**Kick-off: bridge coordinate measuring machine with an active scanning head**

Machining plants want to check gearbox housings and similar castings beside production. They run the machines and pay for repairs themselves, so wear, standstill and the number of different spares count as much as the purchase price. We plan 300 machines a year, selling at about €90,000 with a works cost below €38,000.

**Measuring**
- Range 700 × 1000 × 600 mm (width, depth, height).
- Length error at most 2.5 µm + L/300 (L in mm) to ISO 10360-2, in a room at 20 ± 2 °C.
- 250 mm/s on each axis, reached within 0.5 s.
- Stylus sets up to 0.5 kg, probing force up to 1 N, at least three sets changed unattended.
- Hand control at the table for setting up.

**Workpieces**
- Up to 730 kg, loaded from trolleys 700 mm high.
- Clear table 750 × 1300 mm with the accessories taken off.
- Fixtures are held by M12 screws tightened to 20 N m.

**Site**
- Floor space 1.6 × 2.2 m, ceiling 2.9 m.
- Machine mass at most 1800 kg, because many inspection rooms have suspended floors.
- Fine dust and coolant drips are normal. Forklifts pass nearby.
- Shop air is 6 to 8 bar.

**Connections**
The machine plugs into our standard control cabinet, which gives three motor outputs of 48 V (4 A, 8.5 A peak), 24 V for controls and 5 V for measuring systems.

**Safety**
A stop button, or the loss of any supply, must bring all axes to rest. Nothing may drop onto the part, even without power.

**Means**
We have machining, grinding, sheet-metal and welding shops and a climate-controlled assembly hall. Suppliers cover castings, forgings, mouldings, extrusions, lapped parts, springs, optics, electronics, drives and coatings.

---

**What the targets mean in newtons and micrometres**

The part weighs 7160 N. I estimate the moving masses at 148 kg in Y (whole bridge), 35 kg in X (carriage and ram) and 10 kg in Z (ram and head). Reaching 250 mm/s in 0.5 s takes 0.5 m/s², or 74, 18 and 5 N. Forces are small. Sag, heat and friction are the real loads.

**Decisions**

1. **The part stands still and the bridge moves.** With a fixed bridge, a 1300 mm table travelling 1000 mm sweeps 2300 mm, and the floor allows 2200. A cantilever arm 900 mm long, of the beam section in decision 4, would sag 343 × 900³ / (3 × 350,000 × 27×10⁶) = 9 µm.

2. **A stone table on three mounts.** Gabbro doesn't rust and needs no paint. It is 1228 × 1450 × 210 mm and weighs 1155 kg. At 300 mm thick it would add 465 kg and take the machine from 1575 to 2040 kg, over the limit. Three rubber mounts share the load the same way on any floor and soften forklift shocks. The worst one carries about 13 kN of its 20 kN, with the whole part above it. Two tip stops stand 5 mm clear. Stand 430, seat 10, mount 50 and stone 210 give the 700 mm loading height.

3. **Air guides, with one side in charge.** Rolling guides wear and need grease, at the operator's cost. All axes float on 27 pads with porous carbon faces, fed at 5 bar, below the lowest shop pressure. One raised guide on the right steers the bridge. Its flanks lean 20°, so four pads at 450 N also pull the bridge down by 4 × 450 × sin 20° = 616 N. The left leg only rests on two pads, because a second guide would fight the first as beam and stone grow differently. The right leg is therefore a 200 × 80 × 6 tube, the left one 150 × 50 × 4. Over its 733 mm, 1 N of probing force in X bends the right leg by 733³ / (3 × 210,000 × 3.5×10⁶) = 0.18 µm; 85 mm less would make it 0.12. The 18 N that speed up the carriage bend it by 3.2 µm, so no points are taken then.

4. **Ceramic where sag counts.** The beam is hollow alumina, 192 × 90 with 12 mm walls (I = 27×10⁶ mm⁴). Under the 343 N carriage it sags 343 × 1074³ / (48 × 350,000 × 27×10⁶) = 0.9 µm. Aluminium of that section would sag five times as much. The 60 mm square ram is alumina too. The legs stay steel, for the price.

5. **Sprung counter pads on beam and ram.** The aluminium carriage grows more than the beam: 5 K over 192 mm makes 192 × 5 × 16×10⁻⁶ = 15 µm. On 360 N/mm disc springs that changes the preload by 6 N. The Y counter pads are rigid, since the one-sided drive turns the bridge against them. There the foot's walls are the spring.

6. **The ram's weight hangs on air.** A counterweight would add another 10 kg to the carriage. A cylinder above the tower would bring 2659 mm to over 3300, through the ceiling. So it sits inside the ram: 302 mm² × 0.33 MPa = 100 N. A spring-applied brake on the Z motor holds 1 × 5 / 0.0159 = 314 N against 103 N of unbalanced ram and stylus.

7. **One drive unit, three times.** Linear motors cost more and heat the guides. Ball screws pass their wobble to the slide unless decoupled. I take a 0.48 N m servo, a 5:1 belt reducer and a toothed belt: 0.48 × 5 × 0.93 / 0.0159 = 140 N, and 290 N at peak, against the 74 N needed. The cabinet's 4 A suffices. For all three drives the operator stocks one motor, one shaft and one reducer belt. The belt pulls through two soft elements, so motor ripple stays out of the guide. Glass-ceramic scales, read to 0.2 µm, measure the slides themselves.

8. **A head that feels in three directions.** Three leaf-spring parallelograms are stacked. Leaves 28 × 0.1 mm bend only over 3 mm at each end, which gives 2.6 N/mm a pair, so 1 N is reached at 0.38 mm. A 5.6 N tare spring carries most of the weight of the seat with a heavy stylus set, and a 3 N coil makes up the rest. The stylus plate seats against three balls, held by a 100 N magnet that lets go in a collision or at the four-place rack.

9. **Stopping.** Button and air switch feed a two-channel safety relay. The amplifiers brake first. After 0.3 s contactors open the motor leads and the Z brake closes. From full speed Y needs about 16 mm of the 19.5 between limit switch and buffer.

10. **Dust and cables.** Two bellows close the Y guide's housing, and escaping air keeps dust off the other guides. Moving cables run in two chains of 75 mm bend radius, 7.5 times the thickest cable, with power and signals divided. The head's lead hangs in a loop beside the ram.

**Making 300 a year**

- Foot and carriage: sand-cast A356, milled at the seats. Milling the foot from solid would turn a 23 kg block into a 7 kg piece. Both have 1.5° draft.
- Carriage plates, ram cap, drive housings and the head's stages: milled 6061.
- Pads, studs, sleeves and inserts: turned.
- Stand and legs: sawn tube and laser-cut plate, welded. The leg plates that meet the beam and the foot are faced after welding.
- Covers: laser-cut, bent steel, which needs no tools of its own.
- Tower shells, the front one over a metre tall, and housing nose: vacuum-formed ABS. An injection mould of that size would not pay at 300 a year.
- Console case: two small injection mouldings.
- Bought: stone, ceramic, scales, motors, belts, bellows, chains, valves, styli.

**Putting it together**

1. Weld and coat the stand. Fit feet, mounts and tip stops, then lower the table with its bonded inserts.
2. Set the foot's datum studs on the bench, lock them, and slide the foot onto the guide. Add the right leg.
3. Build the carriage with its Z drive, slide it over the beam, lower in the ram, and add head, left leg and X drive. Set this bridge on the right leg.
4. Set the counter pads, then the read heads.
5. Fit the Y drive with its belt and chain, then cables and hoses.
6. Close the covers. Fit rack, sphere and console. Try the stop circuit. Map the errors.

For service, the X and Y drive units come off with two M6 screws each, once covers are open and belts slack. The Z unit's screws face the 18 mm gap above the beam, so there the motor is changed alone. Its brake goes with it, so the stylus set must come off first and the ram be let down onto its lower buffer, over the bare table, or it could fall on a hand once the air is off.

**Check against the brief**

The changes asked for below are not yet in the model that follows. They hold up the release.

- Range: met. X and Y travel 700 and 1000 mm. At the stylus seat Z runs from 94 to 694 mm above the table, and the shortest set hangs 94 mm below the seat, which leaves 694 − 94 = 600 mm. On legs 85 mm shorter the seat would run from 9 to 609 mm, so a stylus would meet the table before the range ends, and only 515 mm would be left. In the last 6 mm of X on the right, the head would touch the guide's cover with its seat below 50 mm, which is lower than Z goes.
- Length error: to be tested, once a part thermometer is added. At 22 °C a metre of steel grows by 1000 × 2 × 11.5×10⁻⁶ = 23 µm, the scales hardly at all, and 5.8 µm is allowed.
- 250 mm/s within 0.5 s: to be tested. Rated force gives 0.26 s in Y before drag of bellows and chains.
- Stylus 0.5 kg, force 1 N: to be tested.
- Stylus sets: met, four places. They lie 5 mm inside the Y range. At its very end, 0.5 mm before the limit switch, the 0.2 mm of play round the rack's screw heads would take up nearly half of what is left.
- Hand control: met, two joysticks.
- Part 730 kg: met, 13 kN on a 20 kN mount, while the part's centre lies within 250 mm of the table's middle, front to back. Centred over a left corner, it would tip the stone onto a stop. The buyer has yet to agree to that.
- Loading height: met, 700 mm.
- Clear table: met, 875 × 1446 mm against 750 × 1300, with accessories off. The rack's feet leave 1152 mm in front of them.
- M12 fixtures: 29 inserts. 20 N m pulls one with about 20 / (0.2 × 0.012) = 8300 N, 5.5 MPa on its bond, which a pull-out test has to confirm.
- Floor and height: met, 1381 × 1913 mm of 1600 × 2200, and 2659 mm of 2900.
- Mass: met, 1575 kg of 1800.
- Dust and coolant: not shown. The left pads run on open stone and need wipers against drips.
- Forklifts: to be tested, as the machine bounces at about 18 Hz on its mounts.
- Cabinet: its 24 V must give 2 A and its 5 V 1 A, which has to be asked.
- Stops: to be tested. The Z brake has three times the force it needs. Losing only 48 V or 5 V doesn't trip the relay; the controller's answer to that has to be worked out.
- Nothing drops onto the part: missed in a collision, when the magnet lets the stylus set fall. The head needs a catch that holds the loose plate and opens only at the rack; its form, its weight and its way past the rack's lips, which leave 0.5 mm round the receiver, have to be worked out.
- Cost: not costed; that has to be done against the €38,000. Belt drives, one shared drive unit, bent covers and formed shells serve it.

**Trade-offs and open points**

- The one-sided Y drive twists the bridge, and its height makes it pitch. I estimate that the pads hold it square up to 2.0 m/s², against 1.95 in an emergency stop. That is hardly any margin, so the stop test has to watch the pads. Legs 85 mm shorter would allow 2.25, but these raise the pitching moment about the belt from 97 to 108 N m for each m/s²: 2.25 × 97 / 108 = 2.0, if pitching alone sets the limit. The stop also takes 148 × 1.95 = 289 N of the drive's 290. Before release Y needs a longer overrun, to brake more gently.
- X stops in about 4 mm, with 4.5 between switch and buffer. The other 0.5 mm is 2 ms of delay, so X needs more overrun too.
- Without power, Y needs about 40 mm and may hit its buffer. Whether the pads stand that blow is still to be calculated.
- The soft coupling puts a 5 Hz mode into the drive, which the servo must damp.
- Rigid Y counter pads change by about 40 N in 5 K.
- Powder coating may be thin on the covers' square-cut edges, and the console base has sharp inside corners where its posts meet the floor. Edges and corners must be rounded.

design.py (build123d, millimetres) builds the pieces and their assembly, and ends with product, the parts list, where each made piece names the folder of its shop programs. Its other words: bodies: what moves as one, the first standing still; joins: how the copies of a body hold; joints: a tree, each at 0 in the pose drawn; stops: copies that meet at the end of a range; couples: gears, screws, belts and cables; cables: drawn only; order: each copy with the way it comes from, and how far; show: about six seconds of the product at work; slings: cloth or cord fast to two bodies; carries: the load of its use; yearly: how many are made in a year; spec: the ratings, loads, sizes and flows of such a product; drives: what moves each axis; tools: tool points with their payload. Part 1 of 6:

FILE: design.py
"""Moving-bridge coordinate measuring machine, 700 x 1000 x 600 mm, on air bearings, with an active scanning head."""

import math
from contextlib import contextmanager

from build123d import *


Y_TRAVEL, X_TRAVEL, Z_TRAVEL = 1000, 700, 600  # measuring range of the stylus seat
OVERRUN, Y_OVERRUN = 5, 20  # from there to each buffer; from full speed Z stops in 2, X in 4 and Y in 16
RAM_X, RAM_Y, RAM_Z = -74, 665, 1413  # middle of the ram's lower end
Y_START, X_START, Z_START = -515, -X_TRAVEL / 2 - RAM_X, -500
Y_RANGE = (Y_START - Y_OVERRUN, Y_START + Y_TRAVEL + Y_OVERRUN)
X_RANGE = (X_START - OVERRUN, X_START + X_TRAVEL + OVERRUN)
Z_RANGE = (Z_START - OVERRUN, Z_START + Z_TRAVEL + OVERRUN)  # a stylus meets the table sooner, and its deflection stops the drive

# ---------------------------------------------------------------- Stock and standards
SHEET, BEND_R = 1.5, 2  # steel covers
SHELL, SHELL_R = 3, 4  # formed covers: wall and inside radius
CAST_DRAFT, FORM_DRAFT, MOULD_DRAFT, CAST_R = 1.5, 3, 1, 6
LEAD_IN = 0.5
PITCH = {3: 0.5, 4: 0.7, 5: 0.8, 6: 1, 8: 1.25, 10: 1.5, 12: 1.75, 16: 2, 20: 2.5}
CLEAR = {2.9: 3.3, 3: 3.4, 4: 4.5, 4.2: 4.8, 5: 5.5, 6: 6.6, 8: 9, 10: 11, 12: 13.5}
PILOT = {2.9: 2.3, 4.2: 3.2}
SPOT = {2.9: 7, 3: 6.5, 4: 8, 5: 10, 6: 11, 8: 15, 10: 18, 12: 18.4}
CAP_HEAD = {3: (5.5, 2.5), 4: (7, 3), 5: (8.5, 4), 6: (10, 5), 8: (13, 6), 10: (16, 8), 12: (18, 10)}  # ISO 4762: across, key
BUTTON_HEAD = {3: (5.7, 2), 4: (7.6, 2.5), 5: (9.5, 3), 6: (10.5, 4)}  # ISO 7380
PANEL_NUTS = {27: (32, 4), 23: (27, 4), 20: (24, 4), 17: (21, 4), 16: (20, 4), 12: (15, 3), 7: (10, 2), 6: (9, 2)}  # flats, height
SPACER_FLATS, SPACER_STUD = {3: 5.5, 4: 7, 5: 8}, {3: 6, 4: 8, 5: 8}
DOWEL_D, DOWEL_PRESS, DOWEL_SLIP, DOWEL_L = 8, 7.97, 8.03, 20  # ISO 2338
PIN_D, PIN_PRESS, PIN_SLIP, LEAF_PIN_L, KEY_PIN_L, KEY_PIN_OUT = 3, 2.97, 3.1, 6, 10, 4  # ISO 2338

# ---------------------------------------------------------------- Table
TABLE_Z, TABLE_L, TABLE_LEFT, TABLE_RIGHT = 700, 1450, -568, 660
TABLE_T = 210
INSERT_D, INSERT_L, INSERT_M, INSERT_SUNK = 20, 30, 12, 0.3
INSERT_KEYS, INSERT_KEY_W, INSERT_NECK = (-12, -22), 3, 18  # grooves for the epoxy
GRID_X, GRID_Y, GRID_PITCH_X, GRID_PITCH_Y, GRID_COLUMNS, GRID_ROWS = -335, 150, 200, 210, 4, 7
GRID_MIDDLE = GRID_X + 1.5 * GRID_PITCH_X
LIFT_HOLE_X, LIFT_HOLE_D = (-400, 250), 40  # for lifting bars
GUIDE_X, GUIDE_W, GUIDE_H, GUIDE_LEAD_IN = 550, 120, 130, 1  # cut from the table's stone
DOVETAIL, DOVETAIL_Z = 20, (44, 126)  # its flanks lean, so that their pads hold the bridge down
REBATE_W, REBATE_H = 10, 12  # for the scale

# ---------------------------------------------------------------- Stand
STAND_X, STAND_W, STAND_L, STAND_TOP = 50, 1000, 1050, 430
TUBE, TUBE_WALL, TUBE_R = 100, 5, 10
STAND_LEG_Z, SOLE, SOLE_T = 70, 120, 15
STAND_LEG_L = STAND_TOP - TUBE - STAND_LEG_Z
SEAT_W, SEAT_L, SEAT_T, SEAT_Y = 66, 120, 10, 400
ISOLATOR_D, ISOLATOR_H = 90, TABLE_Z - TABLE_T - STAND_TOP - SEAT_T
TIP_GAP, TIP_HEAD = 5, 10  # under its rated load the stone sinks 1 to 2 at a tip stop
SKIRT_Z, SKIRT_RETURN, SKIRT_SCREW_Z = (78, 480), 30, (120, 280)
SOCKET_X, SOCKET_PITCH, SOCKET_Z = 75, 55, 130
SOCKET_SIZES = {"Console": (16, 8, 3), "Control": (20, 12, 3), "Encoder": (12, 5, 2), "Leg": (23, 19, 2), "Tower": (27, 26, 2), "Motor": (17, 7, 14)}  # thread, poles, amperes; no plug fits another's socket
AIR_UNIT_X, AIR_UNIT_Z, AIR_UNIT_SPAN = -200, 280, 160
INTERLOCK_X, CONTACTOR_X, GEAR_Z = 140, (350, 280), 250
SAFETY_RELAY_X, RESISTOR_X, LOW_GEAR_Z = -70, -150, 160
GROMMET_HOLE, GROMMET_BORE, GROMMET_Z, REAR_GROMMET_X = 56, 50, 250, 0

# ---------------------------------------------------------------- Air bearings
FILM = 0.008
PAD_H = {28: 15, 40: 15, 60: 15, 80: 18}  # diameter: height
PAD_GROOVES = {28: (7.5,), 40: (11,), 60: (11, 21), 80: (11, 21, 31)}  # radii
CARBON_T, CARBON_EDGE, PAD_RIM, PAD_SETBACK, GROOVE_W, GROOVE_DEPTH = 3, 0.3, 2, 0.5, 3, 0.6
PORT_FLAT, PORT_DOWN, PORT_THREAD, FITTING_OUT, FITTING_ARM = 0.5, 4.2, 5, 8, 7
BALL_R, BALL_SUNK, BALL_POCKET, BALL_CONE, NECK_D, NECK_L = 4, 4, 8.2, 118, 6.5, 5  # a stud's sizes are from its ball's centre
CONE_TIP = BALL_R / math.sin(math.radians(BALL_CONE / 2))
KEEPER_BORE, KEEPER_CORD, KEEPER_Z, KEEPER_GROOVE = 7, 1.5, 2.2, 2  # an O-ring behind the ball keeps the pad on its stud
STUD_M, STUD_PITCH, STUD_L, STUD_THREAD, STUD_SLOT, STUD_SPOT = 10, 1, 37, 6.5, 2, 26
SLEEVE_M, SLEEVE_END, SLEEVE_BORE, SLEEVE_FLATS, SLEEVE_FLAT_L = 16, 38, 12.7, 13, 4
COLLAR_END, PLUNGER_D, PLUNGER_L, PLUNGER_PLAY = 10.5, 6, 41.5, 0.04
STACK_L, STACK_SQUEEZE, CLIP_GROOVE, CLIP_T = 6.8, 1.2, 5, 0.7  # the clip's gap to the sleeve shows the squeeze
FIRM, LIGHT = 450, 210  # N of preload, at 360 and 100 N/mm: 5 K across the beam's height change it by 6 N
TWIN_PAD_X = 15  # two pads side by side hold the ram against turning
MANIFOLD_L, MANIFOLD_W, MANIFOLD_H, MANIFOLD_PORTS = 70, 20, 12, (-24, -8, 8, 24)
MAIN_D, MAIN_Y, MAIN_COLLAR, MAIN_DEPTH = 6, -3, 4, 14  # a manifold's push-in ports for 6 mm tube

# ---------------------------------------------------------------- Scales and stops
SCALE_W, SCALE_T, SCALE_SPARE, READ_GAP, READ_REACH = 8, 2.5, 100, 0.8, 26
READ_L, READ_T, READ_SEAT, READ_SEAT_W = 36, 8, 2, 22
BUFFER_D, BUFFER_H, BUFFER_STUD = 20, 15, 18
SWITCH_L, SWITCH_TRIP = 32, 0.5  # it trips this far past the measuring range
SWITCH_REACH = {OVERRUN: 10, Y_OVERRUN: 30}

# ---------------------------------------------------------------- Guide housing, from the guide's middle and the table's top
HOUSE_FRONT, HOUSE_REAR, HOUSE_BOTTOM = -275, 1590, -215
INNER_FOOT, INNER_KNEE, INNER_EDGE, INNER_LIP, INNER_TOP = -170, -20, -130, -106, 258
WALL_X, OUTER_EDGE, OUTER_TOP = 120, 138, 332
OUTER_X, OUTER_KNEE = 259, 160
RAIL_X, LEDGE_Z, LEDGE_W, LEDGE_SCREW_Z = -103.5, 194.5, 24, 212
BULKHEAD_T, BULKHEAD_BOTTOM, BULKHEAD_EAR = 15, -150, 232
BELLOWS_X, BELLOWS_Z = (-100.5, 117), (195, 225)
FRONT_PLEATS, REAR_PLEATS, HOOD_L = 23, 25, 40
REAR_PLEAT_H = 26  # as they stand; 28 when packed under the deck
NOSE_DEPTH, NOSE_BEVEL = 48, 14
TRAY_Z, TRAY_HOLE_Y, FLOOR_Z, FLOOR_EDGE, FLOOR_LAP = -148, (815, 1095), HOUSE_BOTTOM + 2 * SHEET, 108, 18
TRAY_PLAY = 4  # tray and floor have slots for the stone's bonded inserts

# ---------------------------------------------------------------- Foot of the bridge
FOOT_Y, FOOT_W, FOOT_WALL = 740, 172, 18
FOOT_L = TABLE_L - Y_TRAVEL - 2 * (Y_OVERRUN + BUFFER_H)
FOOT_BOTTOM, FOOT_TOP, FOOT_SPOT, FOOT_SPOT_D = 40, 168, 54, 32
FOOT_CEILING = FOOT_TOP - FOOT_WALL
Y_PAD_Y, Y_TOP_PAD_Y, Y_PAD_Z, Y_BELT_Z, Y_TOW_Y, Y_STOP_X = 165, 160, 76, 100, -40, 30
Y_STOP_Z = FOOT_TOP - BUFFER_D / 2

# ---------------------------------------------------------------- Beam and legs; heights of covers are from the beam's middle
BEAM_Y, BEAM_Z, BEAM_H = 795, 1721, 192
BEAM_D, BEAM_WALL, BEAM_X, BEAM_PLUG, BEAM_GRIP = 90, 12, (-550, 590), 100, 179.5
LEG_PLATE_T, LEG_BASE_W = 12, 148
LEG_WALL, LEG_R = {-1: 4, 1: 6}, {-1: 8, 1: 12}  # by side: the right leg alone holds the bridge square
RIGHT_LEG_X, RIGHT_LEG_Y, RIGHT_LEG_W, RIGHT_LEG_D = 543, 782, 80, 200
LEFT_LEG_X, LEFT_LEG_Y, LEFT_LEG_W, LEFT_LEG_D = -531, 812, 50, 150
LEFT_PAD_Y, LEFT_SOLE_Z, LEFT_SOLE_L, WELD_LAND = 98, 718, 236, 6
LEG_TOP = BEAM_Z - BEAM_H / 2 - LEG_PLATE_T
RIGHT_LEG_L = LEG_TOP - (TABLE_Z + FOOT_TOP + LEG_PLATE_T)
LEFT_LEG_L = LEG_TOP - (LEFT_SOLE_Z + LEG_PLATE_T)
LEG_INNER, LEG_LEAN, LEG_KNEE, LEG_FRONT, LEG_CAP_T, LEG_CAP_BEVEL, LEG_LAP = 495, 20, -100, -135, 10, 8, 18
LEG_SEAM = {-1: 536, 1: 591}  # by side: where the dark cover meets the white panel
LEG_REAR = {-1: 216, 1: 238}
PANEL_SPACER = {-1: 15, 1: 35}
PANEL_R = 5
DECK_Y, DECK_SPACER = (645, 1047), 45
DECK_TAB_Y, DECK_TAB_W, DECK_TAB_ROOT, DECK_BAR = 970, 43, 7, 15  # inside the leg's cover
DECK_Z = FOOT_TOP + LEG_PLATE_T + DECK_SPACER
LEG_BOTTOM = {-1: TABLE_Z + 4 - BEAM_Z, 1: TABLE_Z + DECK_Z + SHEET + 0.5 - BEAM_Z}
LEG_FACE = {-1: -LEFT_LEG_X + LEFT_LEG_W / 2, 1: RIGHT_LEG_X + RIGHT_LEG_W / 2}
PANEL_SCREW_Z, PANEL_SCREW_Y = {-1: (-925, -180), 1: (-725, -180)}, 50
END_PLATE_T = 10
DUCT_HALF, DUCT_BACK, DUCT_BOTTOM, DUCT_TOP, DUCT_LIP = 502, 210, -121, 94, 112  # the cover behind the beam
BRACKET_T, BRACKET_H, X_STOP_Z = 4, 180, 35

# ---------------------------------------------------------------- Carriage, from the ram's axis and the beam's middle
RAM_AHEAD = BEAM_Y - RAM_Y
WEB_Y, CHEEK_X, GATE_Y, BACK_Y = (49, 67), (50, 66), (-65, -51), (193, 211)
BOX_HALF, PLATE_T = 114, 14  # the room round the beam, and the plates over and under it
CARRIAGE_BOTTOM, CARRIAGE_TOP, CARRIAGE_DECK = -BOX_HALF - PLATE_T, 189, BOX_HALF + PLATE_T
WING_X, WING_FOOT_X, WING_TOP, BACK_HALF = 132, 86, 132, 110
X_PAD_X, X_PAD_TOP_X, X_PAD_HIGH, X_PAD_LOW = 90, 100, 59, -41
Z_PAD_Z, Z_READ_Z, X_READ_X, Z_BELT_X = (-100, 160), -50, 70, -15
Z_STOP_X, Z_STOP_Y, STOP_PLATE_T = 14, -78, 6
POST_X, POST_Y, POST_BOLT_X, POST_BOLT_Y = 98, (68, 108), 105, (78, 98)
HEAD_PLATE_T, IDLER_BRIDGE_X = 8, 62
GATE_WINDOW_W, GATE_WINDOWS, X_HOSE_HOLES = 56, ((-80, -15), (75, 140)), ((-52, 30), (52, 30), (38, 30))
TOWER_GEAR_Z = 640  # junction board and regulator

# ---------------------------------------------------------------- Ram
RAM_W = 60
RAM_L, RAM_BORE, RAM_BOLT, RAM_CAP_T, RAM_CAP_HALF, RAM_CAP_REAR = 1023, 46, 23, 16, 40, 60
Z_SCALE_START = 104
CYLINDER_D, CYLINDER_L, CYLINDER_NOSE, HANGER_D = 24, 660, 16, 4  # counterbalance
PROBE_LEAD, HEAD_PLUG_M, HEAD_DOWEL_AT, PROBE_SOCKET_Z = (11, -11), 12, (13, 24), (6, 48)
PROBE_LEAD_D, LOOP_DROP, LOOP_POST_Y, LOOP_POST_L, LOOP_CLIP_AT = 4, 260, -32, DECK_SPACER, (107, 540)  # the lead hangs in a loop between ram cap and right post
P_CLIP_W, P_CLIP_T, P_CLIP_REACH = 10, 1, 8
CAP_Z = RAM_Z + RAM_L - BEAM_Z
POST_TOP = CAP_Z + RAM_CAP_T + Z_RANGE[1] + BUFFER_H

# ---------------------------------------------------------------- Tower cover, in the carriage's frame
TOWER_FRONT, TOWER_FACE, TOWER_BEVEL = -105, 78, 28  # front face, its half width, and the bevels' angle from the sides
TOWER_BOTTOM, TOWER_SHOULDER, TOWER_NECK, TOWER_TOP = -132, 120, 162, 888
TOWER_CHIN_X, TOWER_SHOULDER_X, TOWER_X, TOWER_EAVES = 97, 149, 110, 22
TOWER_SEAM, TOWER_ROOF = 82, 15  # the shells' joint, and the roof's rise towards it
TOWER_BACK, TOWER_HUMP, TOWER_HUMP_Z, TOWER_BACK_BOTTOM = 160, 238, (270, 420), 102
TOWER_SCREW_Z, TOWER_SCREW_Y = (230, 510, 790), (-8, 14)
TOWER_FLOOR_T = 2
VENT_D, VENT_PITCH, VENT_Z, VENT_COUNT = 14, 22, 860, (8, 3)  # the Z drive's warm air leaves at the back

# ---------------------------------------------------------------- Belt drive, the same on all axes
# Its frame: z along the shaft from the belt's middle, y along the belt, x towards the motor.
BELT_PITCH, BELT_W, BELT_T, PULLEY_TEETH, PULLEY_D, FLANGE_D = 5, 15, 1.75, 20, 30.7, 36  # HTD 5M
BELT_BACK = PULLEY_D / 2 + BELT_T
WHEEL_TEETH, WHEEL_D, PINION_TEETH, PINION_D, REDUCER_W, REDUCER_T = 75, 70.86, 15, 13.56, 9, 1.2  # 3GT
MOTOR_X, MOTOR_D, MOTOR_L, MOTOR_PILOT, MOTOR_PCD, MOTOR_SHAFT = 69, 56, 125, 25, 42, 6
MOTOR_SLIDE, WASHER_T = 3, 0.8  # the motor slides in slots, to tension the reducer's belt
BRAKE_L, BRAKE_PCD, BRAKE_SHAFT = 29, 48, 8
HOUSING_Z, HOUSING_STEP, MOTOR_FACE, DRIVE_STAND, DRIVE_BOLT_X = (-50, -20), 34, -42, 40, (-16, 24)
SHAFT_D, BEARING_D, BEARING_W, BEARING_LIP, RETAINER_T = 10, 26, 8, 2, 2  # bearing 6000
BEARING_GAP = HOUSING_Z[1] - HOUSING_Z[0] - BEARING_LIP - 2 * BEARING_W
BEARING_SEAT, PULLEY_SEAT = 10.01, 9.98
SHAFT_KEY, SHAFT_KEY_L, SHAFT_KEY_Z, KEYWAY_FLOOR, KEYWAY_ROOF = 3, 16, (-61, -1), 3.2, 6.4  # DIN 6885
REDUCER_Z, PULLEY_SET_Z, WHEEL_SET_Z, PINION_SET_Z, FLAT, FLAT_L = -66, -13.5, -56, -55.5, 0.5, 6
FORK_GAP, FORK_PLAY, FORK_CHEEK, FORK_W, FORK_Y = 22, 0.06, 8, 24, (-12, 22, 32)
YOKE_L, YOKE_W, YOKE_T, YOKE_WEB, YOKE_EAR, YOKE_PIN, YOKE_SHOULDER = 60, 32, 24, 6, 12, 15, 50
CLAMP_T, TOOTH_W, TOOTH_H, CLAMP_TEETH = 5, 3.2, 2, range(-3, 4)
ARM_T, ARM_W, ARM_REACH, ARM_FOOT, ARM_BOLT = 12, 18, 34, 7, 16
SLIDE_FACE = BELT_BACK + ARM_REACH
Y_SPAN, X_SPAN, Z_SPAN = TABLE_L - 2 * DRIVE_STAND, BEAM_X[1] - BEAM_X[0] - 2 * DRIVE_STAND, 710

# ---------------------------------------------------------------- Cable chains
CHAIN_H, CHAIN_R, CHAIN_LINK, CHAIN_BAND = 20, 75, 25, 3.5
CHAIN_END, CHAIN_LUG, CHAIN_TOP, TOW_T = 40, 8, 2, 3
CHAIN_W, CHAIN_OUT = {"Y": 57, "X": 42}, {"Y": 79, "X": 94}
CHAIN_RUNS = {"Y": (305, 305), "X": (185, 259)}  # upper and lower
CHAIN_DIVIDER = {"Y": 5, "X": -5}  # between power and signals
LANES = {"X motor": -21, "Z motor": -14, "brake": -8.5, "tower": 2.5, "leg": 12.5, "air": 20.5}  # from a chain's middle
RISER_X, RISER_W = 50, 62  # the cables' way up through the deck, beside the right leg

# ---------------------------------------------------------------- Scanning head, down from the ram's end
HEAD_W, HEAD_L, HEAD_CORNER, HEAD_BRIM, HEAD_BEVEL, HEAD_SCREW_Z = 82, 112, 7, 6, 3, -16
HEAD_WALL, HEAD_SEAT_WALL, HEAD_SEAT_PLAY, HEAD_SEAT_R = 2.5, 2, 0.1, 4  # the tube as extruded, and its milled seat
HEAD_SPIGOT, HEAD_RELIEF, STAGE_W, STAGE_T = 20, 11, 60, 8
LEAF_W, LEAF_T, LEAF_SPAN, LEAF_HINGE = 28, 0.1, 26, 3  # 2.6 N/mm a pair; each buckles at 490 N, and bears 165 N when the plate breaks away
LEAF_BOLT, LEAF_PIN, LEAF_EYE, STIFFENER_T, LEAF_CLAMP_T, LEAF_CLAMP_SLIP = 5, 10.5, 7.5, 0.5, 2, 3.2
STAGE_Z = [STAGE_T / 2 - HEAD_SPIGOT - k * LEAF_SPAN for k in range(3)]
HEAD_SWING, STOP_PIN_AT, STOP_PIN_D, STOP_PIN_PRESS, STOP_PIN_L = 1.5, (-17.5, 13), 6, 5.97, 60
LINK_H, FIXED_LINK_X, TOE_L, TOE_T = 25, -7, 14, 3
FREE_LINK_X = FIXED_LINK_X + LEAF_SPAN
TARE_POST, TARE_D, TARE_WIRE, TARE_COILS, TARE_FREE = 10, 8.5, 0.6, 6, 24.5  # it carries 5.6 N
TARE_L = TARE_POST + HEAD_SWING
TOE_TOP = (LINK_H - TARE_L) / 2
FLAT_COIL_W, FLAT_COIL_X, FLAT_COIL_H, COIL_GAP, COIL_D, COIL_X = 14, -20.5, 8.5, 0.5, 16, -21
PEG_D, PEG_L, KEY_HOLE, WIRE_HOLE, WIRE_AT = 3, 1.5, 9.5, 6.5, (-17.5, -13)
PLATE_D, RECEIVER_D, RECEIVER_Z, SEAT_Z, STYLUS_PLATE_T, PLATE_RIM, STYLUS_BOSS = 69, 64, (-118, -109), -119, 6, 3, 24
PLATE_KEY_Y, PLATE_KEY_HOLE, PLATE_NOTCH_Y, PLATE_NOTCH = 20, 4.5, 33, 3.4  # for the receiver's pin and the rack's
SEAT_BALL, SEAT_CIRCLE, MAGNET_D, MAGNET_T, MAGNET_GAP = 5, 28, 25, 15, 0.05
STYLUS_M, STYLUS_BASE, CUBE, EXTENSION_L, SIDE_ARM_L, STYLUS_L = 5, 11, 15, 60, 42, 50

# ---------------------------------------------------------------- Stylus rack, of 40 mm profile with 8 mm slots
PROFILE, SLOT, SLOT_LIP, SLOT_ROOM, SLOT_DEPTH, PROFILE_CORE, END_CAP_T = 40, 8.2, 4.5, 20, 12, 6.8, 3
RACK_Y, RACK_FOOT_X, RACK_FOOT_Y = 1275, 1.5 * GRID_PITCH_X, (-120, 180)
RACK_POST_X, RACK_POST_L, RACK_RAIL_L, RACK_RAIL_Z = RACK_FOOT_X + PROFILE / 2, 488, 764, (238, 514)
RACK_POST_TAP = 24
PORT_PITCH, PORT_COUNT, PORT_W, PORT_OUT, PORT_SEAT = 177, 4, 106, 70, -20
PORT_FRONT, PORT_BACK, PORT_Z = -PORT_OUT - 22, 10, (-30, 16)
PORT_LEDGE, PORT_DROP, LIP_T, LIP_REAR = PORT_SEAT - PLATE_RIM, 0.8, 2, -24
PORT_TOP = PORT_SEAT + PORT_DROP + 0.4
PORT_RECESS, PORT_MOUTH, LIP_MOUTH = PLATE_D + 0.5, PLATE_D - 10, RECEIVER_D + 1

# ---------------------------------------------------------------- Reference sphere, from its table insert
SPHERE_INSERT = (GRID_X + 2 * GRID_PITCH_X, GRID_Y + 3 * GRID_PITCH_Y)
SPHERE_BASE_D, SPHERE_BASE_H, SPHERE_BOLT, SPHERE_TURN = 112, 22, 22, 40
SPHERE_POST_D, SPHERE_POST_H, KNUCKLE_D, KNUCKLE_Z = 45, 100, 42, 148
SPHERE_D, SPHERE_REACH, SPHERE_LEAN = 30, 70, 40
STEM_M, STEM_STUD, STEM_RELIEF_D, STEM_RELIEF = 6, 9, 4.6, 2

# ---------------------------------------------------------------- Console; places on its sloping face are from the middle
CONSOLE_X, CONSOLE_Y, CONSOLE_TURN = 206, 142, -13.5
CONSOLE_W, CONSOLE_D, CONSOLE_H, CONSOLE_SLOPE, CONSOLE_SPLIT, CONSOLE_WALL = 330, 165, 61.5, 9.3, 24, 3
CONSOLE_BASE_W, CONSOLE_BASE_D, CONSOLE_FOOT = 308, 152, 3
CONSOLE_BOSS, CONSOLE_FEET = ((-138, -58), (138, -58), (-90, 60), (90, 60)), (143, 67)
CHASSIS_W, CHASSIS_Y, CHASSIS_T = 256, (-68, 50), 5
KEYPAD_W, KEYPAD_D, FOIL_T, KEY_PLATE_T, KEY_W, KEY_D, KEY_PITCH = 184, 148, 0.8, 1, 11, 10, 15
KEY_BLOCKS = ((-80, -31, 1, 4), (-80, -62, 1, 1), (-58, -63, 5, 2), (21, -33, 1, 4), (36, -33, 4, 3), (36, -48, 3, 1), (66, -63, 1, 1), (51, 17, 3, 2), (51, 58, 3, 1),
              (-76, 36, 1, 1), (-76, 58, 1, 1), (-16, 36, 1, 1), (-16, 58, 1, 1))  # first key, columns, rows
LONG_KEYS = [(36 + KEY_PITCH / 2, -63, KEY_PITCH, 0), (81, -63 + KEY_PITCH / 2, 0, KEY_PITCH)]  # middle, and how much wider and deeper
DISPLAY_AT, DISPLAY_W, DISPLAY_D, DISPLAY_DOWN, KEYPAD_TAIL = (-30, -12), 72, 42, 11, (40, -40)
STICK_X, STICK_Y, STICK_BEZEL, STICK_BODY, STICK_PIVOT, STICK_H = 128, 34, 44, 30, 36, 76
STOP_AT, STOP_M, KNOB_AT, KNOB_M = (19, 48), 16, (-43, 44), 7
POT_DEPTH, POT_BUSH, POT_SHAFT = 8.5, 7, 6
LAMP_Y, LAMP_D = -4, 6
CONSOLE_LEAD_Y, CONSOLE_LEAD_Z, GLAND_M = -15, 14.5, 12

# ---------------------------------------------------------------- Boards
BOARD_T, BOARD_HOLE, BOARD_INSET, BOARD_SPACER = 1.6, 3.2, 5, 8
INTERLOCK_BOARD, JUNCTION_BOARD, CONSOLE_BOARD = (130, 80), (100, 40), (110, 60)
INTERLOCK_PLUGS = {"supply": (36, -32), "console": (6, -32), "limit 1": (-24, -32), "limit 2": (-42, -32), "safety": (-6, 0),
                   "contactor 1": (44, 32), "contactor 2": (26, 32), "brake": (4, 32), "valve": (-20, 32), "pressure": (-42, 32)}
JUNCTION_PLUGS = {"trunk": (0, 10), "limit 1": (-27, 10), "limit 2": (32, 10), "balance": (-37, 10), "scale 1": (-30, -12), "scale 2": (-8, -12), "encoder": (12, -12), "probe": (30, -12)}
CONSOLE_PLUGS = {"lead": (44, 0), "stick 1": (-36, 23), "knob": (-18, 23), "lamp 1": (-6, 23), "lamp 2": (4, 23), "stop": (18, 23), "stick 2": (34, 23), "display": (-32, -23), "keypad": (18, -23)}


# ================================================================ Modelling aids
X, Y, Z = Vector(1, 0, 0), Vector(0, 1, 0), Vector(0, 0, 1)
BOTH = (-1, 1)
CUT = Mode.SUBTRACT


def tan(degrees):
    return math.tan(math.radians(degrees))


def span(size, middle=0):
    return (middle - size / 2, middle + size / 2)


def at(x=0, y=0, z=0, up=Z, along=None):
    """A place whose z points along up and whose x points along along."""
    up = up.normalized()
    along = (X if abs(up.X) < 0.9 else Y) if along is None else along
    return Location(Plane((x, y, z), x_dir=along - up * along.dot(up), z_dir=up))


def point(place, x=0, y=0, z=0):
    return (place * Pos(x, y, z)).position


def way(place, direction=Z):
    return point(place, *direction) - place.position


def listed(vector):
    return [round(v, 4) + 0 for v in vector]


def block(xs, ys, zs, mode=Mode.ADD):
    with Locations((sum(xs) / 2, sum(ys) / 2, sum(zs) / 2)):
        Box(abs(xs[1] - xs[0]), abs(ys[1] - ys[0]), abs(zs[1] - zs[0]), mode=mode)


def rod(d, z0, z1, places=(Location(),), mode=Mode.ADD):
    with Locations(*[p * Pos(0, 0, (z0 + z1) / 2) for p in places]):
        Cylinder(d / 2, abs(z1 - z0), mode=mode)


def bore(d, z0, z1, places=(Location(),)):
    rod(d, z0, z1, places, CUT)


def lead_in(d, places):
    """Chamfers the mouths of bores; each place's z points out of its bore."""
    with Locations(*[p * Pos(0, 0, -LEAD_IN / 2) for p in places]):
        Cone(d / 2, d / 2 + LEAD_IN, LEAD_IN, mode=CUT)


def outline(points, r=0):
    """A polygon with its corners rounded."""
    area = sum(a[0] * b[1] - a[1] * b[0] for a, b in zip(points, [*points[1:], points[0]]))
    with BuildSketch() as s:
        Polygon(*(points if area > 0 else points[::-1]), align=None)
        if r:
            fillet(s.vertices(), r)
    return s.sketch


def oblong(xs, ys, r=0):
    return outline([(xs[0], ys[0]), (xs[1], ys[0]), (xs[1], ys[1]), (xs[0], ys[1])], r)


def mirrored(half):
    """The whole of an outline that is symmetric about x = 0."""
    return [*half, *[(-x, y) for x, y in half[::-1]]]


def hexagon(flats):
    with BuildSketch() as s:
        RegularPolygon(flats / 2, 6, major_radius=False)
    return s.sketch


def prism(sketch, axis, ends, mode=Mode.ADD):
    """Extrudes a sketch in (y, z), (x, z) or (x, y) along "x", "y" or "z"."""
    low, high = sorted(ends)
    plane = {"x": Plane.YZ.offset(low), "y": Plane.XZ.offset(-high), "z": Plane.XY.offset(low)}[axis]
    extrude(plane * sketch, amount=high - low, dir=plane.z_dir, mode=mode)


def turned(points, mode=Mode.ADD):
    """Revolves a half section in (radius, z) about z."""
    revolve(Plane.XZ * outline(points), Axis.Z, mode=mode)


def folded(points, t=SHEET, r=BEND_R):
    """The section of a bent sheet. The points run along one face, and the metal lies to their right."""
    path = [Vector(*p) for p in points]
    runs = [(b - a).normalized() for a, b in zip(path, path[1:])]
    rights = [Vector(d.Y, -d.X) for d in runs]
    with BuildSketch() as s:
        with BuildLine():
            for depth in (0, t):
                last = path[0] + rights[0] * depth
                for k, corner in enumerate(path[1:-1]):
                    radius = r + t if runs[k + 1].dot(rights[k]) > 0 else -r
                    centre = corner + (rights[k] + rights[k + 1]) * (radius / (1 + rights[k].dot(rights[k + 1])))
                    arc = [centre - n.normalized() * (radius - depth) for n in (rights[k], rights[k] + rights[k + 1], rights[k + 1])]
                    Line(last, arc[0])
                    ThreePointArc(*arc)
                    last = arc[2]
                Line(last, path[-1] + rights[-1] * depth)
            for k in (0, -1):
                Line(path[k], path[k] + rights[k] * t)
        make_face()
    return s.sketch


def thread(male, d, z0, z1, places=(Location(),), pitch=None):
    return [{"male": male, "d": d, "pitch": pitch or PITCH[d], "from": listed(point(p, z=z0)), "to": listed(point(p, z=z1))} for p in places]


class Bolts:
    """Screws of one size. Each seat lies under a head, with z pointing out; grip is the thickness that they clamp."""

    def __init__(self, m, length, grip, seats, kind="ISO4762"):
        self.m, self.length, self.grip, self.seats, self.kind = m, length, grip, seats, kind

    def moved(self, *places):
        return Bolts(self.m, self.length, self.grip, [p * s for p in places for s in self.seats], self.kind)

    def seen_from(self, place):
        return self.moved(place.inverse())

    def clear(self, sunk=0):
        bore(CLEAR[self.m], -self.grip - 0.1, 0.1, self.seats)
        if sunk:
            bore(SPOT[self.m], 0, sunk, self.seats)

    def slot(self, play):
        """Clearance slots along each seat's x."""
        with BuildSketch(*[Plane(seat) for seat in self.seats]) as slots:
            SlotCenterToCenter(play, CLEAR[self.m])
        extrude(slots.sketch, amount=-self.grip, mode=CUT)

    def tap(self, through=0):
        if self.kind == "TAPPING":
            bore(PILOT[self.m], -self.length - 1, -self.grip + 0.1, self.seats)
        elif through:
            bore(self.m, -self.grip - through - 0.1, -self.grip + 0.1, self.seats)
        else:
            bore(self.m, -self.length - 2 * PITCH[self.m], -self.grip + 0.1, self.seats)
            bore(self.m - PITCH[self.m], -self.length - 4 * PITCH[self.m], -self.grip, self.seats)

    def threads(self):
        return thread(False, self.m, -self.grip, -self.length - 2 * PITCH[self.m], self.seats)


class Pad:
    """An air pad on its guide: z leaves the guide, and the port points along x. It stands on a rigid stud, or with a preload on disc springs."""

    def __init__(self, d, x, y, z, up, port, preload=0):
        self.d, self.place = d, at(x, y, z, up, port) * Pos(0, 0, FILM)
        self.preload, self.m = preload, SLEEVE_M if preload else STUD_M
        self.stud = self.place * Pos(0, 0, PAD_H[d] - BALL_SUNK)
        self.port = self.place * at(d / 2 - PORT_FLAT, 0, PAD_H[d] - PORT_DOWN, X, Y)


def nut_seat(pad, face):
    """Where a pad's stud leaves a wall whose outer face lies that far from the frame's origin."""
    up = way(pad.place)
    reach = pad.place.position.dot(up)
    return pad.place * Pos(0, 0, min(d for d in (face - reach, -face - reach) if d > PAD_H[pad.d]))


def stud_holes(pads):
    for pad in pads:
        bore(pad.m, 0, STUD_L, [pad.stud])


# ================================================================ Frames of the links and units
STAND = Pos(STAND_X, TABLE_L / 2, 0)
TABLE = Pos(0, 0, TABLE_Z)
GUIDE = Pos(GUIDE_X, 0, TABLE_Z)
FOOT = Pos(GUIDE_X, FOOT_Y, TABLE_Z)
BEAM = Pos(0, BEAM_Y, BEAM_Z)
LEG = {-1: Pos(LEFT_LEG_X, LEFT_LEG_Y, LEG_TOP), 1: Pos(RIGHT_LEG_X, RIGHT_LEG_Y, LEG_TOP)}
LEFT_SOLE = Pos(LEFT_LEG_X, LEFT_LEG_Y, LEFT_SOLE_Z)
CARRIAGE = Pos(RAM_X, RAM_Y, BEAM_Z)
RAM = Pos(RAM_X, RAM_Y, RAM_Z)
RACK = Pos(GRID_MIDDLE, RACK_Y, TABLE_Z)
SPHERE_BASE = Pos(*SPHERE_INSERT, TABLE_Z) * Rot(0, 0, SPHERE_TURN) * Pos(SPHERE_BOLT, 0, 0)
SPHERE_POST = Pos(point(SPHERE_BASE, SPHERE_BOLT, 0, SPHERE_BASE_H))
SPHERE_STEM = Pos(0, 0, KNUCKLE_Z - SPHERE_BASE_H) * Rot(0, -SPHERE_LEAN, 0) * Pos(0, 0, KNUCKLE_D / 2)
CONSOLE = Pos(CONSOLE_X, CONSOLE_Y, TABLE_Z) * Rot(0, 0, CONSOLE_TURN)
DESK = Pos(0, 0, CONSOLE_H) * Rot(CONSOLE_SLOPE, 0, 0)

# On the stand
CORNER_X, CORNER_Y = (STAND_W - TUBE) / 2, (STAND_L - TUBE) / 2
END_SKIRT_BOLTS = Bolts(5, 10, SHEET, [at(s * CORNER_X, STAND_L / 2 + SHEET, z, Y) for s in BOTH for z in SKIRT_SCREW_Z], "ISO7380")
SIDE_SKIRT_BOLTS = Bolts(5, 10, SHEET, [at(STAND_W / 2 + SHEET, s * CORNER_Y, z, X) for s in BOTH for z in SKIRT_SCREW_Z], "ISO7380")
SOCKETS = {name: at(SOCKET_X + k * SOCKET_PITCH, STAND_L / 2 + SHEET, SOCKET_Z, Y) for k, name in enumerate(SOCKET_SIZES)}
AIR_UNIT = at(AIR_UNIT_X, STAND_L / 2 + SHEET, AIR_UNIT_Z, Y, -X)
AIR_UNIT_BOLTS = Bolts(6, 10, SHEET, [at(s * AIR_UNIT_SPAN / 2, 0, -SHEET, -Z) for s in BOTH])
CONTACTORS = [at(x, STAND_L / 2, GEAR_Z, -Y) for x in CONTACTOR_X]
SAFETY_RELAY, RESISTORS = (at(x, STAND_L / 2, LOW_GEAR_Z, -Y) for x in (SAFETY_RELAY_X, RESISTOR_X))
GEAR_BOLTS = Bolts(4, 8, SHEET, [at(0, s * 22, -SHEET, -Z) for s in BOTH], "ISO7380")
INTERLOCK = at(INTERLOCK_X, STAND_L / 2 - BOARD_SPACER, GEAR_Z, -Y)
SIDE_GROMMETS = [at(STAND_W / 2, y - TABLE_L / 2, GROMMET_Z, X) for y in TRAY_HOLE_Y]
REAR_GROMMET = at(REAR_GROMMET_X, STAND_L / 2, GROMMET_Z, Y)


def board_holes(size):
    """Two holes in a narrow board, four in a wide one."""
    ys = [0] if size[1] < 50 else [s * (size[1] / 2 - BOARD_INSET) for s in BOTH]
    return [at(s * (size[0] / 2 - BOARD_INSET), y) for s in BOTH for y in ys]


def board_studs(size, place):
    return Bolts(3, 6, 0, [place * p * Pos(0, 0, -BOARD_SPACER) for p in board_holes(size)])


# In a drive
DRIVE_BOLT_Z = sum(HOUSING_Z) / 2
MOTOR = Pos(MOTOR_X, 0, MOTOR_FACE)
MOTOR_WASHERS = [Rot(0, 0, 90 * k) * at(MOTOR_PCD / 2, 0, HOUSING_Z[0] - MOTOR_FACE, -Z) for k in range(4)]
MOTOR_BOLTS = Bolts(4, 16, MOTOR_FACE - HOUSING_Z[0] + WASHER_T, [p * Pos(0, 0, WASHER_T) for p in MOTOR_WASHERS])
BRAKE_BOLTS = Bolts(3, 35, BRAKE_L, [Rot(0, 0, 60 + 120 * k) * at(BRAKE_PCD / 2, 0, BRAKE_L) for k in range(3)])
RETAINER_BOLTS = Bolts(4, 10, RETAINER_T, [at(0, s * 19, HOUSING_Z[1] + RETAINER_T) for s in BOTH], "ISO7380")
IDLER_PIN = Bolts(8, 40, FORK_GAP + FORK_CHEEK, [at(0, 0, FORK_GAP / 2 + FORK_CHEEK)])
CLAMP_BOLTS = Bolts(4, 14, CLAMP_T + BELT_T, [at(-PULLEY_D / 2 + CLAMP_T, s * (YOKE_L - YOKE_EAR) / 2, k * 11.5, X) for s in BOTH for k in BOTH])
YOKE_BOLT = Bolts(5, 59.5, YOKE_SHOULDER, [at(-BELT_BACK - YOKE_PIN, YOKE_EAR - YOKE_L / 2 + YOKE_SHOULDER, 0, Y)])  # ISO 7379, tight on the far ear
ARM_BOLTS = Bolts(5, 16, ARM_FOOT, [at(-SLIDE_FACE + ARM_FOOT, 0, s * ARM_BOLT, X) for s in BOTH])
TOW_BOLTS = Bolts(5, 12, TOW_T, [at(s * 11, TOW_T, 30, Y) for s in BOTH])
MANIFOLD_BOLTS = Bolts(4, 20, MANIFOLD_H, [at(s * 16, 4, MANIFOLD_H) for s in BOTH])
MAIN_PORTS = {s: at(s * (MANIFOLD_L / 2 + MAIN_COLLAR), MAIN_Y, MANIFOLD_H / 2, X * s) for s in BOTH}


def read_bolts(grip):
    return Bolts(3, 25 if grip > PLATE_T else 20, grip, [at(s * 12, READ_REACH + grip, SCALE_T + READ_GAP + READ_T / 2, Y) for s in BOTH])


def drive_bolts(grip):
    return Bolts(6, 25 if grip > 10 else 20, grip, [at(x, -DRIVE_STAND - grip, DRIVE_BOLT_Z, -Y) for x in DRIVE_BOLT_X])


def tension_bolts(grip):
    """They draw the idler's fork towards its plate, and are locked against the plate by nuts."""
    return Bolts(5, 5 * round((grip + 15) / 5), grip + DRIVE_STAND - FORK_Y[2], [at(0, DRIVE_STAND + grip, s * 6.5, Y) for s in BOTH])


def chain_top_bolts(axis):
    return Bolts(4, 10, TOW_T, [at(0, s * (CHAIN_W[axis] + CHAIN_LUG) / 2, TOW_T) for s in BOTH], "ISO7380")


def chain_floor_bolts(axis):
    x, z = CHAIN_RUNS[axis][1] - CHAIN_RUNS[axis][0], -2 * CHAIN_R - CHAIN_H - CHAIN_TOP - SHEET
    return Bolts(4, 8, SHEET, [at(x, s * (CHAIN_W[axis] + CHAIN_LUG) / 2, z, -Z) for s in BOTH], "ISO7380")


# On the guide
Y_DRIVE = at(FOOT_W / 2 + SLIDE_FACE, TABLE_L - DRIVE_STAND, Y_BELT_Z, -Z, X)
BULKHEADS = [Pos(0, -BULKHEAD_T / 2, 0), Pos(0, TABLE_L + BULKHEAD_T / 2, 0)]
BULKHEAD_BOLTS = {s: Bolts(8, 30, BULKHEAD_T, [at(x, s * BULKHEAD_T / 2, z, Y * s) for x, z in ((-120, -100), (70, -100), (-25, 90), (25, 90))]) for s in BOTH}
INNER_BOLTS = Bolts(5, 12, SHEET, [at(INNER_FOOT, 0, z, -X) for z in (-135, -105)], "ISO7380")
OUTER_BOLTS = Bolts(5, 12, SHEET, [at(OUTER_X, 0, z, X) for z in (-120, 120)], "ISO7380")
RAIL_BOLTS = Bolts(4, 10, SHEET, [at(RAIL_X, 0, LEDGE_SCREW_Z, X)], "ISO7380")
WALL_BOLTS = Bolts(4, 10, SHEET, [at(WALL_X, 0, LEDGE_SCREW_Z, -X)], "ISO7380")
HOUSE_ENDS = {-1: Pos(0, HOUSE_FRONT, 0), 1: Pos(0, HOUSE_REAR, 0)}
END_INNER_SCREWS = {s: Bolts(4.2, 9.5, SHEET, [at(INNER_FOOT, -s * 15, z, -X) for z in (-185, -60)], "TAPPING") for s in BOTH}
END_OUTER_SCREWS = {s: Bolts(4.2, 9.5, SHEET, [at(OUTER_X, -s * 15, z, X) for z in (-185, 120)], "TAPPING") for s in BOTH}
NOSE_POSTS = [at(x, 0, z, -Y) for x, z in ((-110, -160), (200, -160), (130, 170))]
NOSE_BOLTS = Bolts(5, 10, SHELL, [p * Pos(0, 0, NOSE_DEPTH) for p in NOSE_POSTS], "ISO7380")
TRAY_BOLTS, FLOOR_BOLTS = (Bolts(6, 12, SHEET, [at(TABLE_RIGHT - GUIDE_X + SHEET, 125 + 400 * k, z, X) for k in range(4)]) for z in (TRAY_Z + 42, FLOOR_Z + 30))
Y_STOPS = {s: [at(k * Y_STOP_X, TABLE_L / 2 * (1 + s), Y_STOP_Z, Y * -s) for k in BOTH] for s in BOTH}  # buffer, switch
FLOOR_GROMMETS, TRAY_GROMMETS = ([at(FOOT_W / 2 + CHAIN_OUT["Y"], y, z, -Z) for y in TRAY_HOLE_Y] for z in (FLOOR_Z, TRAY_Z))
BELLOWS_Y = {-1: (HOUSE_FRONT + SHEET, DECK_Y[0]), 1: (DECK_TAB_Y, HOUSE_REAR - SHEET)}


def flank(z):
    """Half the dovetail's width at a height."""
    return GUIDE_W / 2 - (DOVETAIL_Z[1] - z) * tan(DOVETAIL)


# On the foot
Y_TOP_PADS = [Pad(80, 0, k * Y_TOP_PAD_Y, GUIDE_H, Z, Y * -k) for k in BOTH]
Y_FLANK_PADS = {s: [Pad(60, s * flank(Y_PAD_Z), k * Y_PAD_Y, Y_PAD_Z, X * s - Z * tan(DOVETAIL), Y * -k) for k in BOTH] for s in BOTH}
Y_SIDE_PADS = Y_FLANK_PADS[-1] + Y_FLANK_PADS[1]
Y_RINGS = list(zip(Y_FLANK_PADS[-1], Y_TOP_PADS, Y_FLANK_PADS[1]))
LEFT_PADS = [Pad(60, 0, k * LEFT_PAD_Y, TABLE_Z - LEFT_SOLE_Z, Z, Y * -k) for k in BOTH]
Y_READ = at(REBATE_W - GUIDE_W / 2, 0, FOOT_CEILING + READ_SEAT - READ_REACH, -X, -Y) * Pos(90, 0, 0)
Y_ARM = FOOT.inverse() * GUIDE * Y_DRIVE * Pos(0, TABLE_L - DRIVE_STAND - FOOT_Y - Y_TOW_Y, 0)
Y_TOW = at(FOOT_W / 2, Y_TOW_Y, TRAY_Z + 2 * CHAIN_R + CHAIN_H + CHAIN_TOP, Z, -Y)
Y_CHAIN_AT = Y_TOW * Pos(0, CHAIN_OUT["Y"], 0) * Rot(0, 0, 180)
LEG_BASE = Pos(0, RIGHT_LEG_Y - FOOT_Y, FOOT_TOP)
LEG_BASE_BOLTS = Bolts(8, 25, LEG_PLATE_T, [at(s * 60, y, LEG_PLATE_T) for s in BOTH for y in (-90, 0, 90)])
LEG_BASE_DOWELS = [at(s * 56, s * 70) for s in BOTH]
DECK_POSTS = [at(x, k * 45, LEG_PLATE_T) for x in (-66, 54) for k in BOTH]
DECK_BOLTS = Bolts(5, 10, SHEET, [LEG_BASE * p * Pos(0, 0, DECK_SPACER + SHEET) for p in DECK_POSTS], "ISO7380")

# On the legs and the beam
Y_MANIFOLD = at(20, RIGHT_LEG_D / 2, -470, Y, Z)
BRIDGE_BOARD = at(-8, RIGHT_LEG_D / 2 + BOARD_SPACER, -220, Y, Z)
BEAM_BOLTS = {-1: Bolts(10, 190, BEAM_GRIP, [at(LEFT_LEG_X, k * 26, BEAM_GRIP - BEAM_H / 2) for k in BOTH]),
              1: Bolts(10, 190, BEAM_GRIP, [at(RIGHT_LEG_X + s * 20, k * 26, BEAM_GRIP - BEAM_H / 2) for s in BOTH for k in BOTH])}
BEAM_DOWELS = {s: at(LEG[s].position.X, 0, -BEAM_H / 2, -Z) for s in BOTH}
BEAM_ENDS = {-1: Pos(BEAM_X[0], 0, 0), 1: Pos(BEAM_X[1], 0, 0)}
END_PLATE_BOLTS = {s: Bolts(6, 20, END_PLATE_T, [at(s * END_PLATE_T, y, z, X * s) for y in (-12, 12) for z in (-55, 55)]) for s in BOTH}
X_DRIVE = at(BEAM_X[1] - DRIVE_STAND, BACK_Y[1] - RAM_AHEAD + SLIDE_FACE, 0, Z, Y)
X_BRACKETS = [at(s * (X_TRAVEL / 2 + OVERRUN + BACK_HALF + BUFFER_H), 0, 0, Z * s, X * s) for s in BOTH]
BRACKET_BOLTS = Bolts(6, 16, BRACKET_T, [at(24, BEAM_D / 2 + BRACKET_T, s * 65, Y) for s in BOTH])
DUCT_BOLTS = Bolts(4, 6, SHEET, [at(-20, DUCT_BACK, s * 60, Y) for s in BOTH], "ISO7380")
X_STOPS = [at(0, sum(BACK_Y) / 2 - RAM_AHEAD, s * X_STOP_Z, -X) for s in (1, -1)]  # buffer, switch
LEG_CAP_BOLTS = {s: Bolts(4, 12, 5, [at(s * (LEG_INNER + LEG_LEAN + LEG_SEAM[s]) / 2, k * 8, BEAM_H / 2 + 5) for k in BOTH]) for s in BOTH}

PANEL_POSTS = {s: [at(s * LEG_FACE[s], LEG[s].position.Y - BEAM_Y + k * PANEL_SCREW_Y, z, X * s) for k in BOTH for z in PANEL_SCREW_Z[s]] for s in BOTH}
PANEL_BOLTS = {s: Bolts(4, 8, SHEET, [p * Pos(0, 0, PANEL_SPACER[s] + SHEET) for p in PANEL_POSTS[s]], "ISO7380") for s in BOTH}
LAP_SCREWS = {s: Bolts(4.2, 9.5, SHEET, [at(s * (LEG_SEAM[s] + LEG_LAP / 2), LEG_REAR[s] + SHEET, z, Y) for z in (LEG_BOTTOM[s] + 24, -420, -140)]
                       + [at(s * (LEG_SEAM[s] + LEG_LAP / 2), LEG_FRONT - SHEET, LEG_BOTTOM[s] + 24, -Y)] * (s < 0), "TAPPING") for s in BOTH}

# On the carriage
X_FRONT_PADS = [Pad(60, x, RAM_AHEAD - BEAM_D / 2, z, -Y, port) for x, z, port in ((-X_PAD_X, X_PAD_HIGH, X), (X_PAD_X, X_PAD_HIGH, -X), (0, X_PAD_LOW, X))]
X_REAR_PADS = [Pad(60, x, RAM_AHEAD + BEAM_D / 2, z, Y, port, load) for x, z, port, load in ((-X_PAD_X, X_PAD_HIGH, X, FIRM), (X_PAD_X, X_PAD_HIGH, -X, FIRM), (0, X_PAD_LOW, X, LIGHT))]
X_TOP_PADS = [Pad(60, s * X_PAD_TOP_X, RAM_AHEAD, BEAM_H / 2, Z, X * -s) for s in BOTH]
X_BOTTOM_PADS = [Pad(60, 0, RAM_AHEAD, -BEAM_H / 2, -Z, X, FIRM)]
X_RINGS = list(zip(X_REAR_PADS, X_TOP_PADS + X_BOTTOM_PADS, X_FRONT_PADS))
Z_RINGS = [[Pad(40, 0, -RAM_W / 2, z, -Y, port, LIGHT), Pad(40, RAM_W / 2, 0, z, X, port, LIGHT), Pad(28, TWIN_PAD_X, RAM_W / 2, z, Y, port),
            Pad(28, -TWIN_PAD_X, RAM_W / 2, z, Y, port), Pad(40, -RAM_W / 2, 0, z, -X, port)] for z, port in zip(Z_PAD_Z, (Z, -Z))]
GATE_PADS, CHEEK_PADS, WEB_PADS = ([ring[k] for ring in Z_RINGS for k in ks] for ks in ((0,), (1, 4), (2, 3)))
WEB_SPOT, CHEEK_SPOT = 1.5, CHEEK_X[1] - 1
TOP_BOLTS = Bolts(6, 30, FOOT_WALL - WEB_SPOT, [at(s * x, WEB_Y[0] + WEB_SPOT, BOX_HALF + PLATE_T / 2, -Y) for s in BOTH for x in (88, 120)])
TOP_DOWELS = [at(s * 28, WEB_Y[1], BOX_HALF + PLATE_T / 2, Y) for s in BOTH]
BOTTOM_BOLTS = Bolts(6, 30, FOOT_WALL - WEB_SPOT, [at(s * 24, WEB_Y[0] + WEB_SPOT, -BOX_HALF - PLATE_T / 2, -Y) for s in BOTH])
BACK_TOP_BOLTS = Bolts(6, 20, 7, [at(x, sum(BACK_Y) / 2, BOX_HALF + 7) for x in (-95, 0, 95)])
BACK_BOTTOM_BOLTS = Bolts(6, 20, 7, [at(s * 35, sum(BACK_Y) / 2, -BOX_HALF - 7, -Z) for s in BOTH])
GATE_BOLTS = Bolts(6, 25, PLATE_T, [at(s * sum(CHEEK_X) / 2, GATE_Y[0], z, -Y) for s in BOTH for z in (-110, 30, 170)])
STOP_PLATE_BOLTS = Bolts(5, 16, STOP_PLATE_T, [at(s * 36, sum(GATE_Y) / 2, CARRIAGE_TOP + STOP_PLATE_T) for s in BOTH])
TOWER_FLOOR_BOLTS = Bolts(4, 10, TOWER_FLOOR_T, [at(s * 36, sum(GATE_Y) / 2, CARRIAGE_BOTTOM - TOWER_FLOOR_T, -Z) for s in BOTH], "ISO7380")
POST_FOOT_BOLTS = Bolts(6, 20, 7, [at(s * POST_BOLT_X, y, CARRIAGE_DECK - 7, -Z) for s in BOTH for y in POST_BOLT_Y])
POST_HEAD_BOLTS = Bolts(6, 20, HEAD_PLATE_T, [at(s * POST_BOLT_X, y, POST_TOP + HEAD_PLATE_T) for s in BOTH for y in POST_BOLT_Y])
SEAM_X = TOWER_X + (TOWER_SEAM - TOWER_FRONT) * tan(FORM_DRAFT)
TOWER_BOLTS = {k: Bolts(4, 10, SHELL, [at(s * (SEAM_X - abs(y) * tan(FORM_DRAFT)), TOWER_SEAM + y, z, Vector(s, k * tan(FORM_DRAFT), 0)) for s in BOTH for z in TOWER_SCREW_Z], "ISO7380")
               for k, y in zip(BOTH, TOWER_SCREW_Y)}
Z_DRIVE = at(Z_BELT_X, RAM_CAP_REAR + SLIDE_FACE, CARRIAGE_DECK + DRIVE_STAND, X, Y)
IDLER_BRIDGE = Pos(Z_BELT_X, RAM_CAP_REAR + SLIDE_FACE, POST_TOP + HEAD_PLATE_T)
IDLER_BRIDGE_BOLTS = Bolts(6, 12, BRACKET_T, [at(s * IDLER_BRIDGE_X, 0, BRACKET_T) for s in BOTH])
Z_STOPS = {s: [at(k * Z_STOP_X, Z_STOP_Y, z, Z * -s) for k in BOTH] for s, z in zip(BOTH, (CARRIAGE_TOP + STOP_PLATE_T, POST_TOP))}
X_READ = at(X_READ_X, BACK_Y[0] - READ_REACH, -BEAM_H / 2, -Z, -X)
Z_READ = at(-RAM_W / 2, GATE_Y[1] + READ_REACH, Z_READ_Z, -X, -Z)
X_ARM = CARRIAGE.inverse() * BEAM * X_DRIVE * Pos(0, BEAM_X[1] - DRIVE_STAND - RAM_X, 0)
Z_ARM = at(Z_BELT_X, RAM_CAP_REAR + SLIDE_FACE, RAM_CAP_T / 2, X, Y)  # on the ram's cap
X_TOW = at(0, BACK_Y[1], DUCT_BOTTOM + SHEET + 2 * CHAIN_R + CHAIN_H + CHAIN_TOP)
X_CHAIN_AT = X_TOW * Pos(0, CHAIN_OUT["X"], 0)
X_MANIFOLD = at(0, BACK_Y[1], -88, Y)
Z_MANIFOLD = at(10, GATE_Y[0], 30, -Y, Z) * Rot(0, 0, 180)
TOWER_BOARD = at(POST_X - BOARD_SPACER, sum(POST_Y) / 2, TOWER_GEAR_Z, -X, Z)
REGULATOR = at(-POST_X, sum(POST_Y) / 2, TOWER_GEAR_Z, X, Z)
REGULATOR_BOLTS = Bolts(4, 10, 3, [at(s * 30, 0, 3) for s in BOTH])
P_CLIP_EYE = at(P_CLIP_REACH, 0, P_CLIP_T + PROBE_LEAD_D / 2, Y)
P_CLIP_BOLT = Bolts(5, 10, 2 * P_CLIP_T, [at(z=2 * P_CLIP_T)], "ISO7380")
TOWER_CLIP = at(LOOP_CLIP_AT[0], POST_Y[0], LOOP_CLIP_AT[1], -Y, -X)

# On the ram and the head
RAM_CORNERS = [(s * RAM_BOLT, k * RAM_BOLT) for s in BOTH for k in BOTH]
RAM_CAP_BOLTS = Bolts(5, 20, 10, [at(x, y, 10) for x, y in RAM_CORNERS])
LOOP_POST = Bolts(5, SPACER_STUD[5], 0, [at(RAM_CAP_HALF, LOOP_POST_Y, RAM_CAP_T / 2, X, -Y)])
RAM_CLIP = LOOP_POST.seats[0] * Pos(0, 0, LOOP_POST_L)
HEAD_BOLTS = Bolts(5, 25, 14, [at(x, y, -14, -Z) for x, y in RAM_CORNERS])
HEAD_DOWELS = [at(s * HEAD_DOWEL_AT[0], HEAD_DOWEL_AT[1]) for s in BOTH]
HEAD_COVER_BOLTS = Bolts(3, 8, HEAD_SEAT_WALL, [at(0, s * HEAD_W / 2, HEAD_SCREW_Z, Y * s) for s in BOTH], "ISO7380")
LINK_TOP = STAGE_Z[2] - STAGE_T / 2 - LEAF_T
LINK_BOTTOM = LINK_TOP - LINK_H
SIDE_LEAVES = [[at(*(up * (s * STAGE_W / 2) + Z * (z - LEAF_SPAN / 2)), up * s, Z) for s in BOTH] for up, z in zip((X, Y), STAGE_Z)]
LINK_LEAVES = [at(FIXED_LINK_X + LEAF_SPAN / 2, 0, z, Z * s) for s, z in zip(BOTH, (LINK_BOTTOM, LINK_TOP))]
LINK_ENDS = [at(up=-Z), at(z=LINK_H)]
LEAF_BOLTS = Bolts(3, 8, LEAF_T + LEAF_CLAMP_T, [at(0, k * LEAF_BOLT, LEAF_T + LEAF_CLAMP_T) for k in BOTH])
LINK_STAGE_BOLTS = Bolts(3, 14, STAGE_T + LEAF_T, [at(FIXED_LINK_X, k * LEAF_BOLT, STAGE_Z[2] + STAGE_T / 2) for k in BOTH])
RECEIVER_BOLTS = Bolts(3, 20, 14, [at(FREE_LINK_X, k * LEAF_BOLT, LINK_BOTTOM - LEAF_T - 14, -Z) for k in BOTH])
TARE = Pos(FIXED_LINK_X + LEAF_SPAN / 2, 0, LINK_BOTTOM + TOE_TOP)
RISE_STOP = Bolts(3, 10, TOE_T + 2 * HEAD_SWING, [TARE * Pos(0, 0, TARE_L + TOE_T + HEAD_SWING)])  # set to the gap, with threadlocker
SEAT_BALLS = [Rot(0, 0, 120 * k) * at(SEAT_CIRCLE, 0, RECEIVER_Z[0]) for k in range(3)]
FLAT_COIL_PEGS = [at(3.5, s * 4) for s in BOTH]
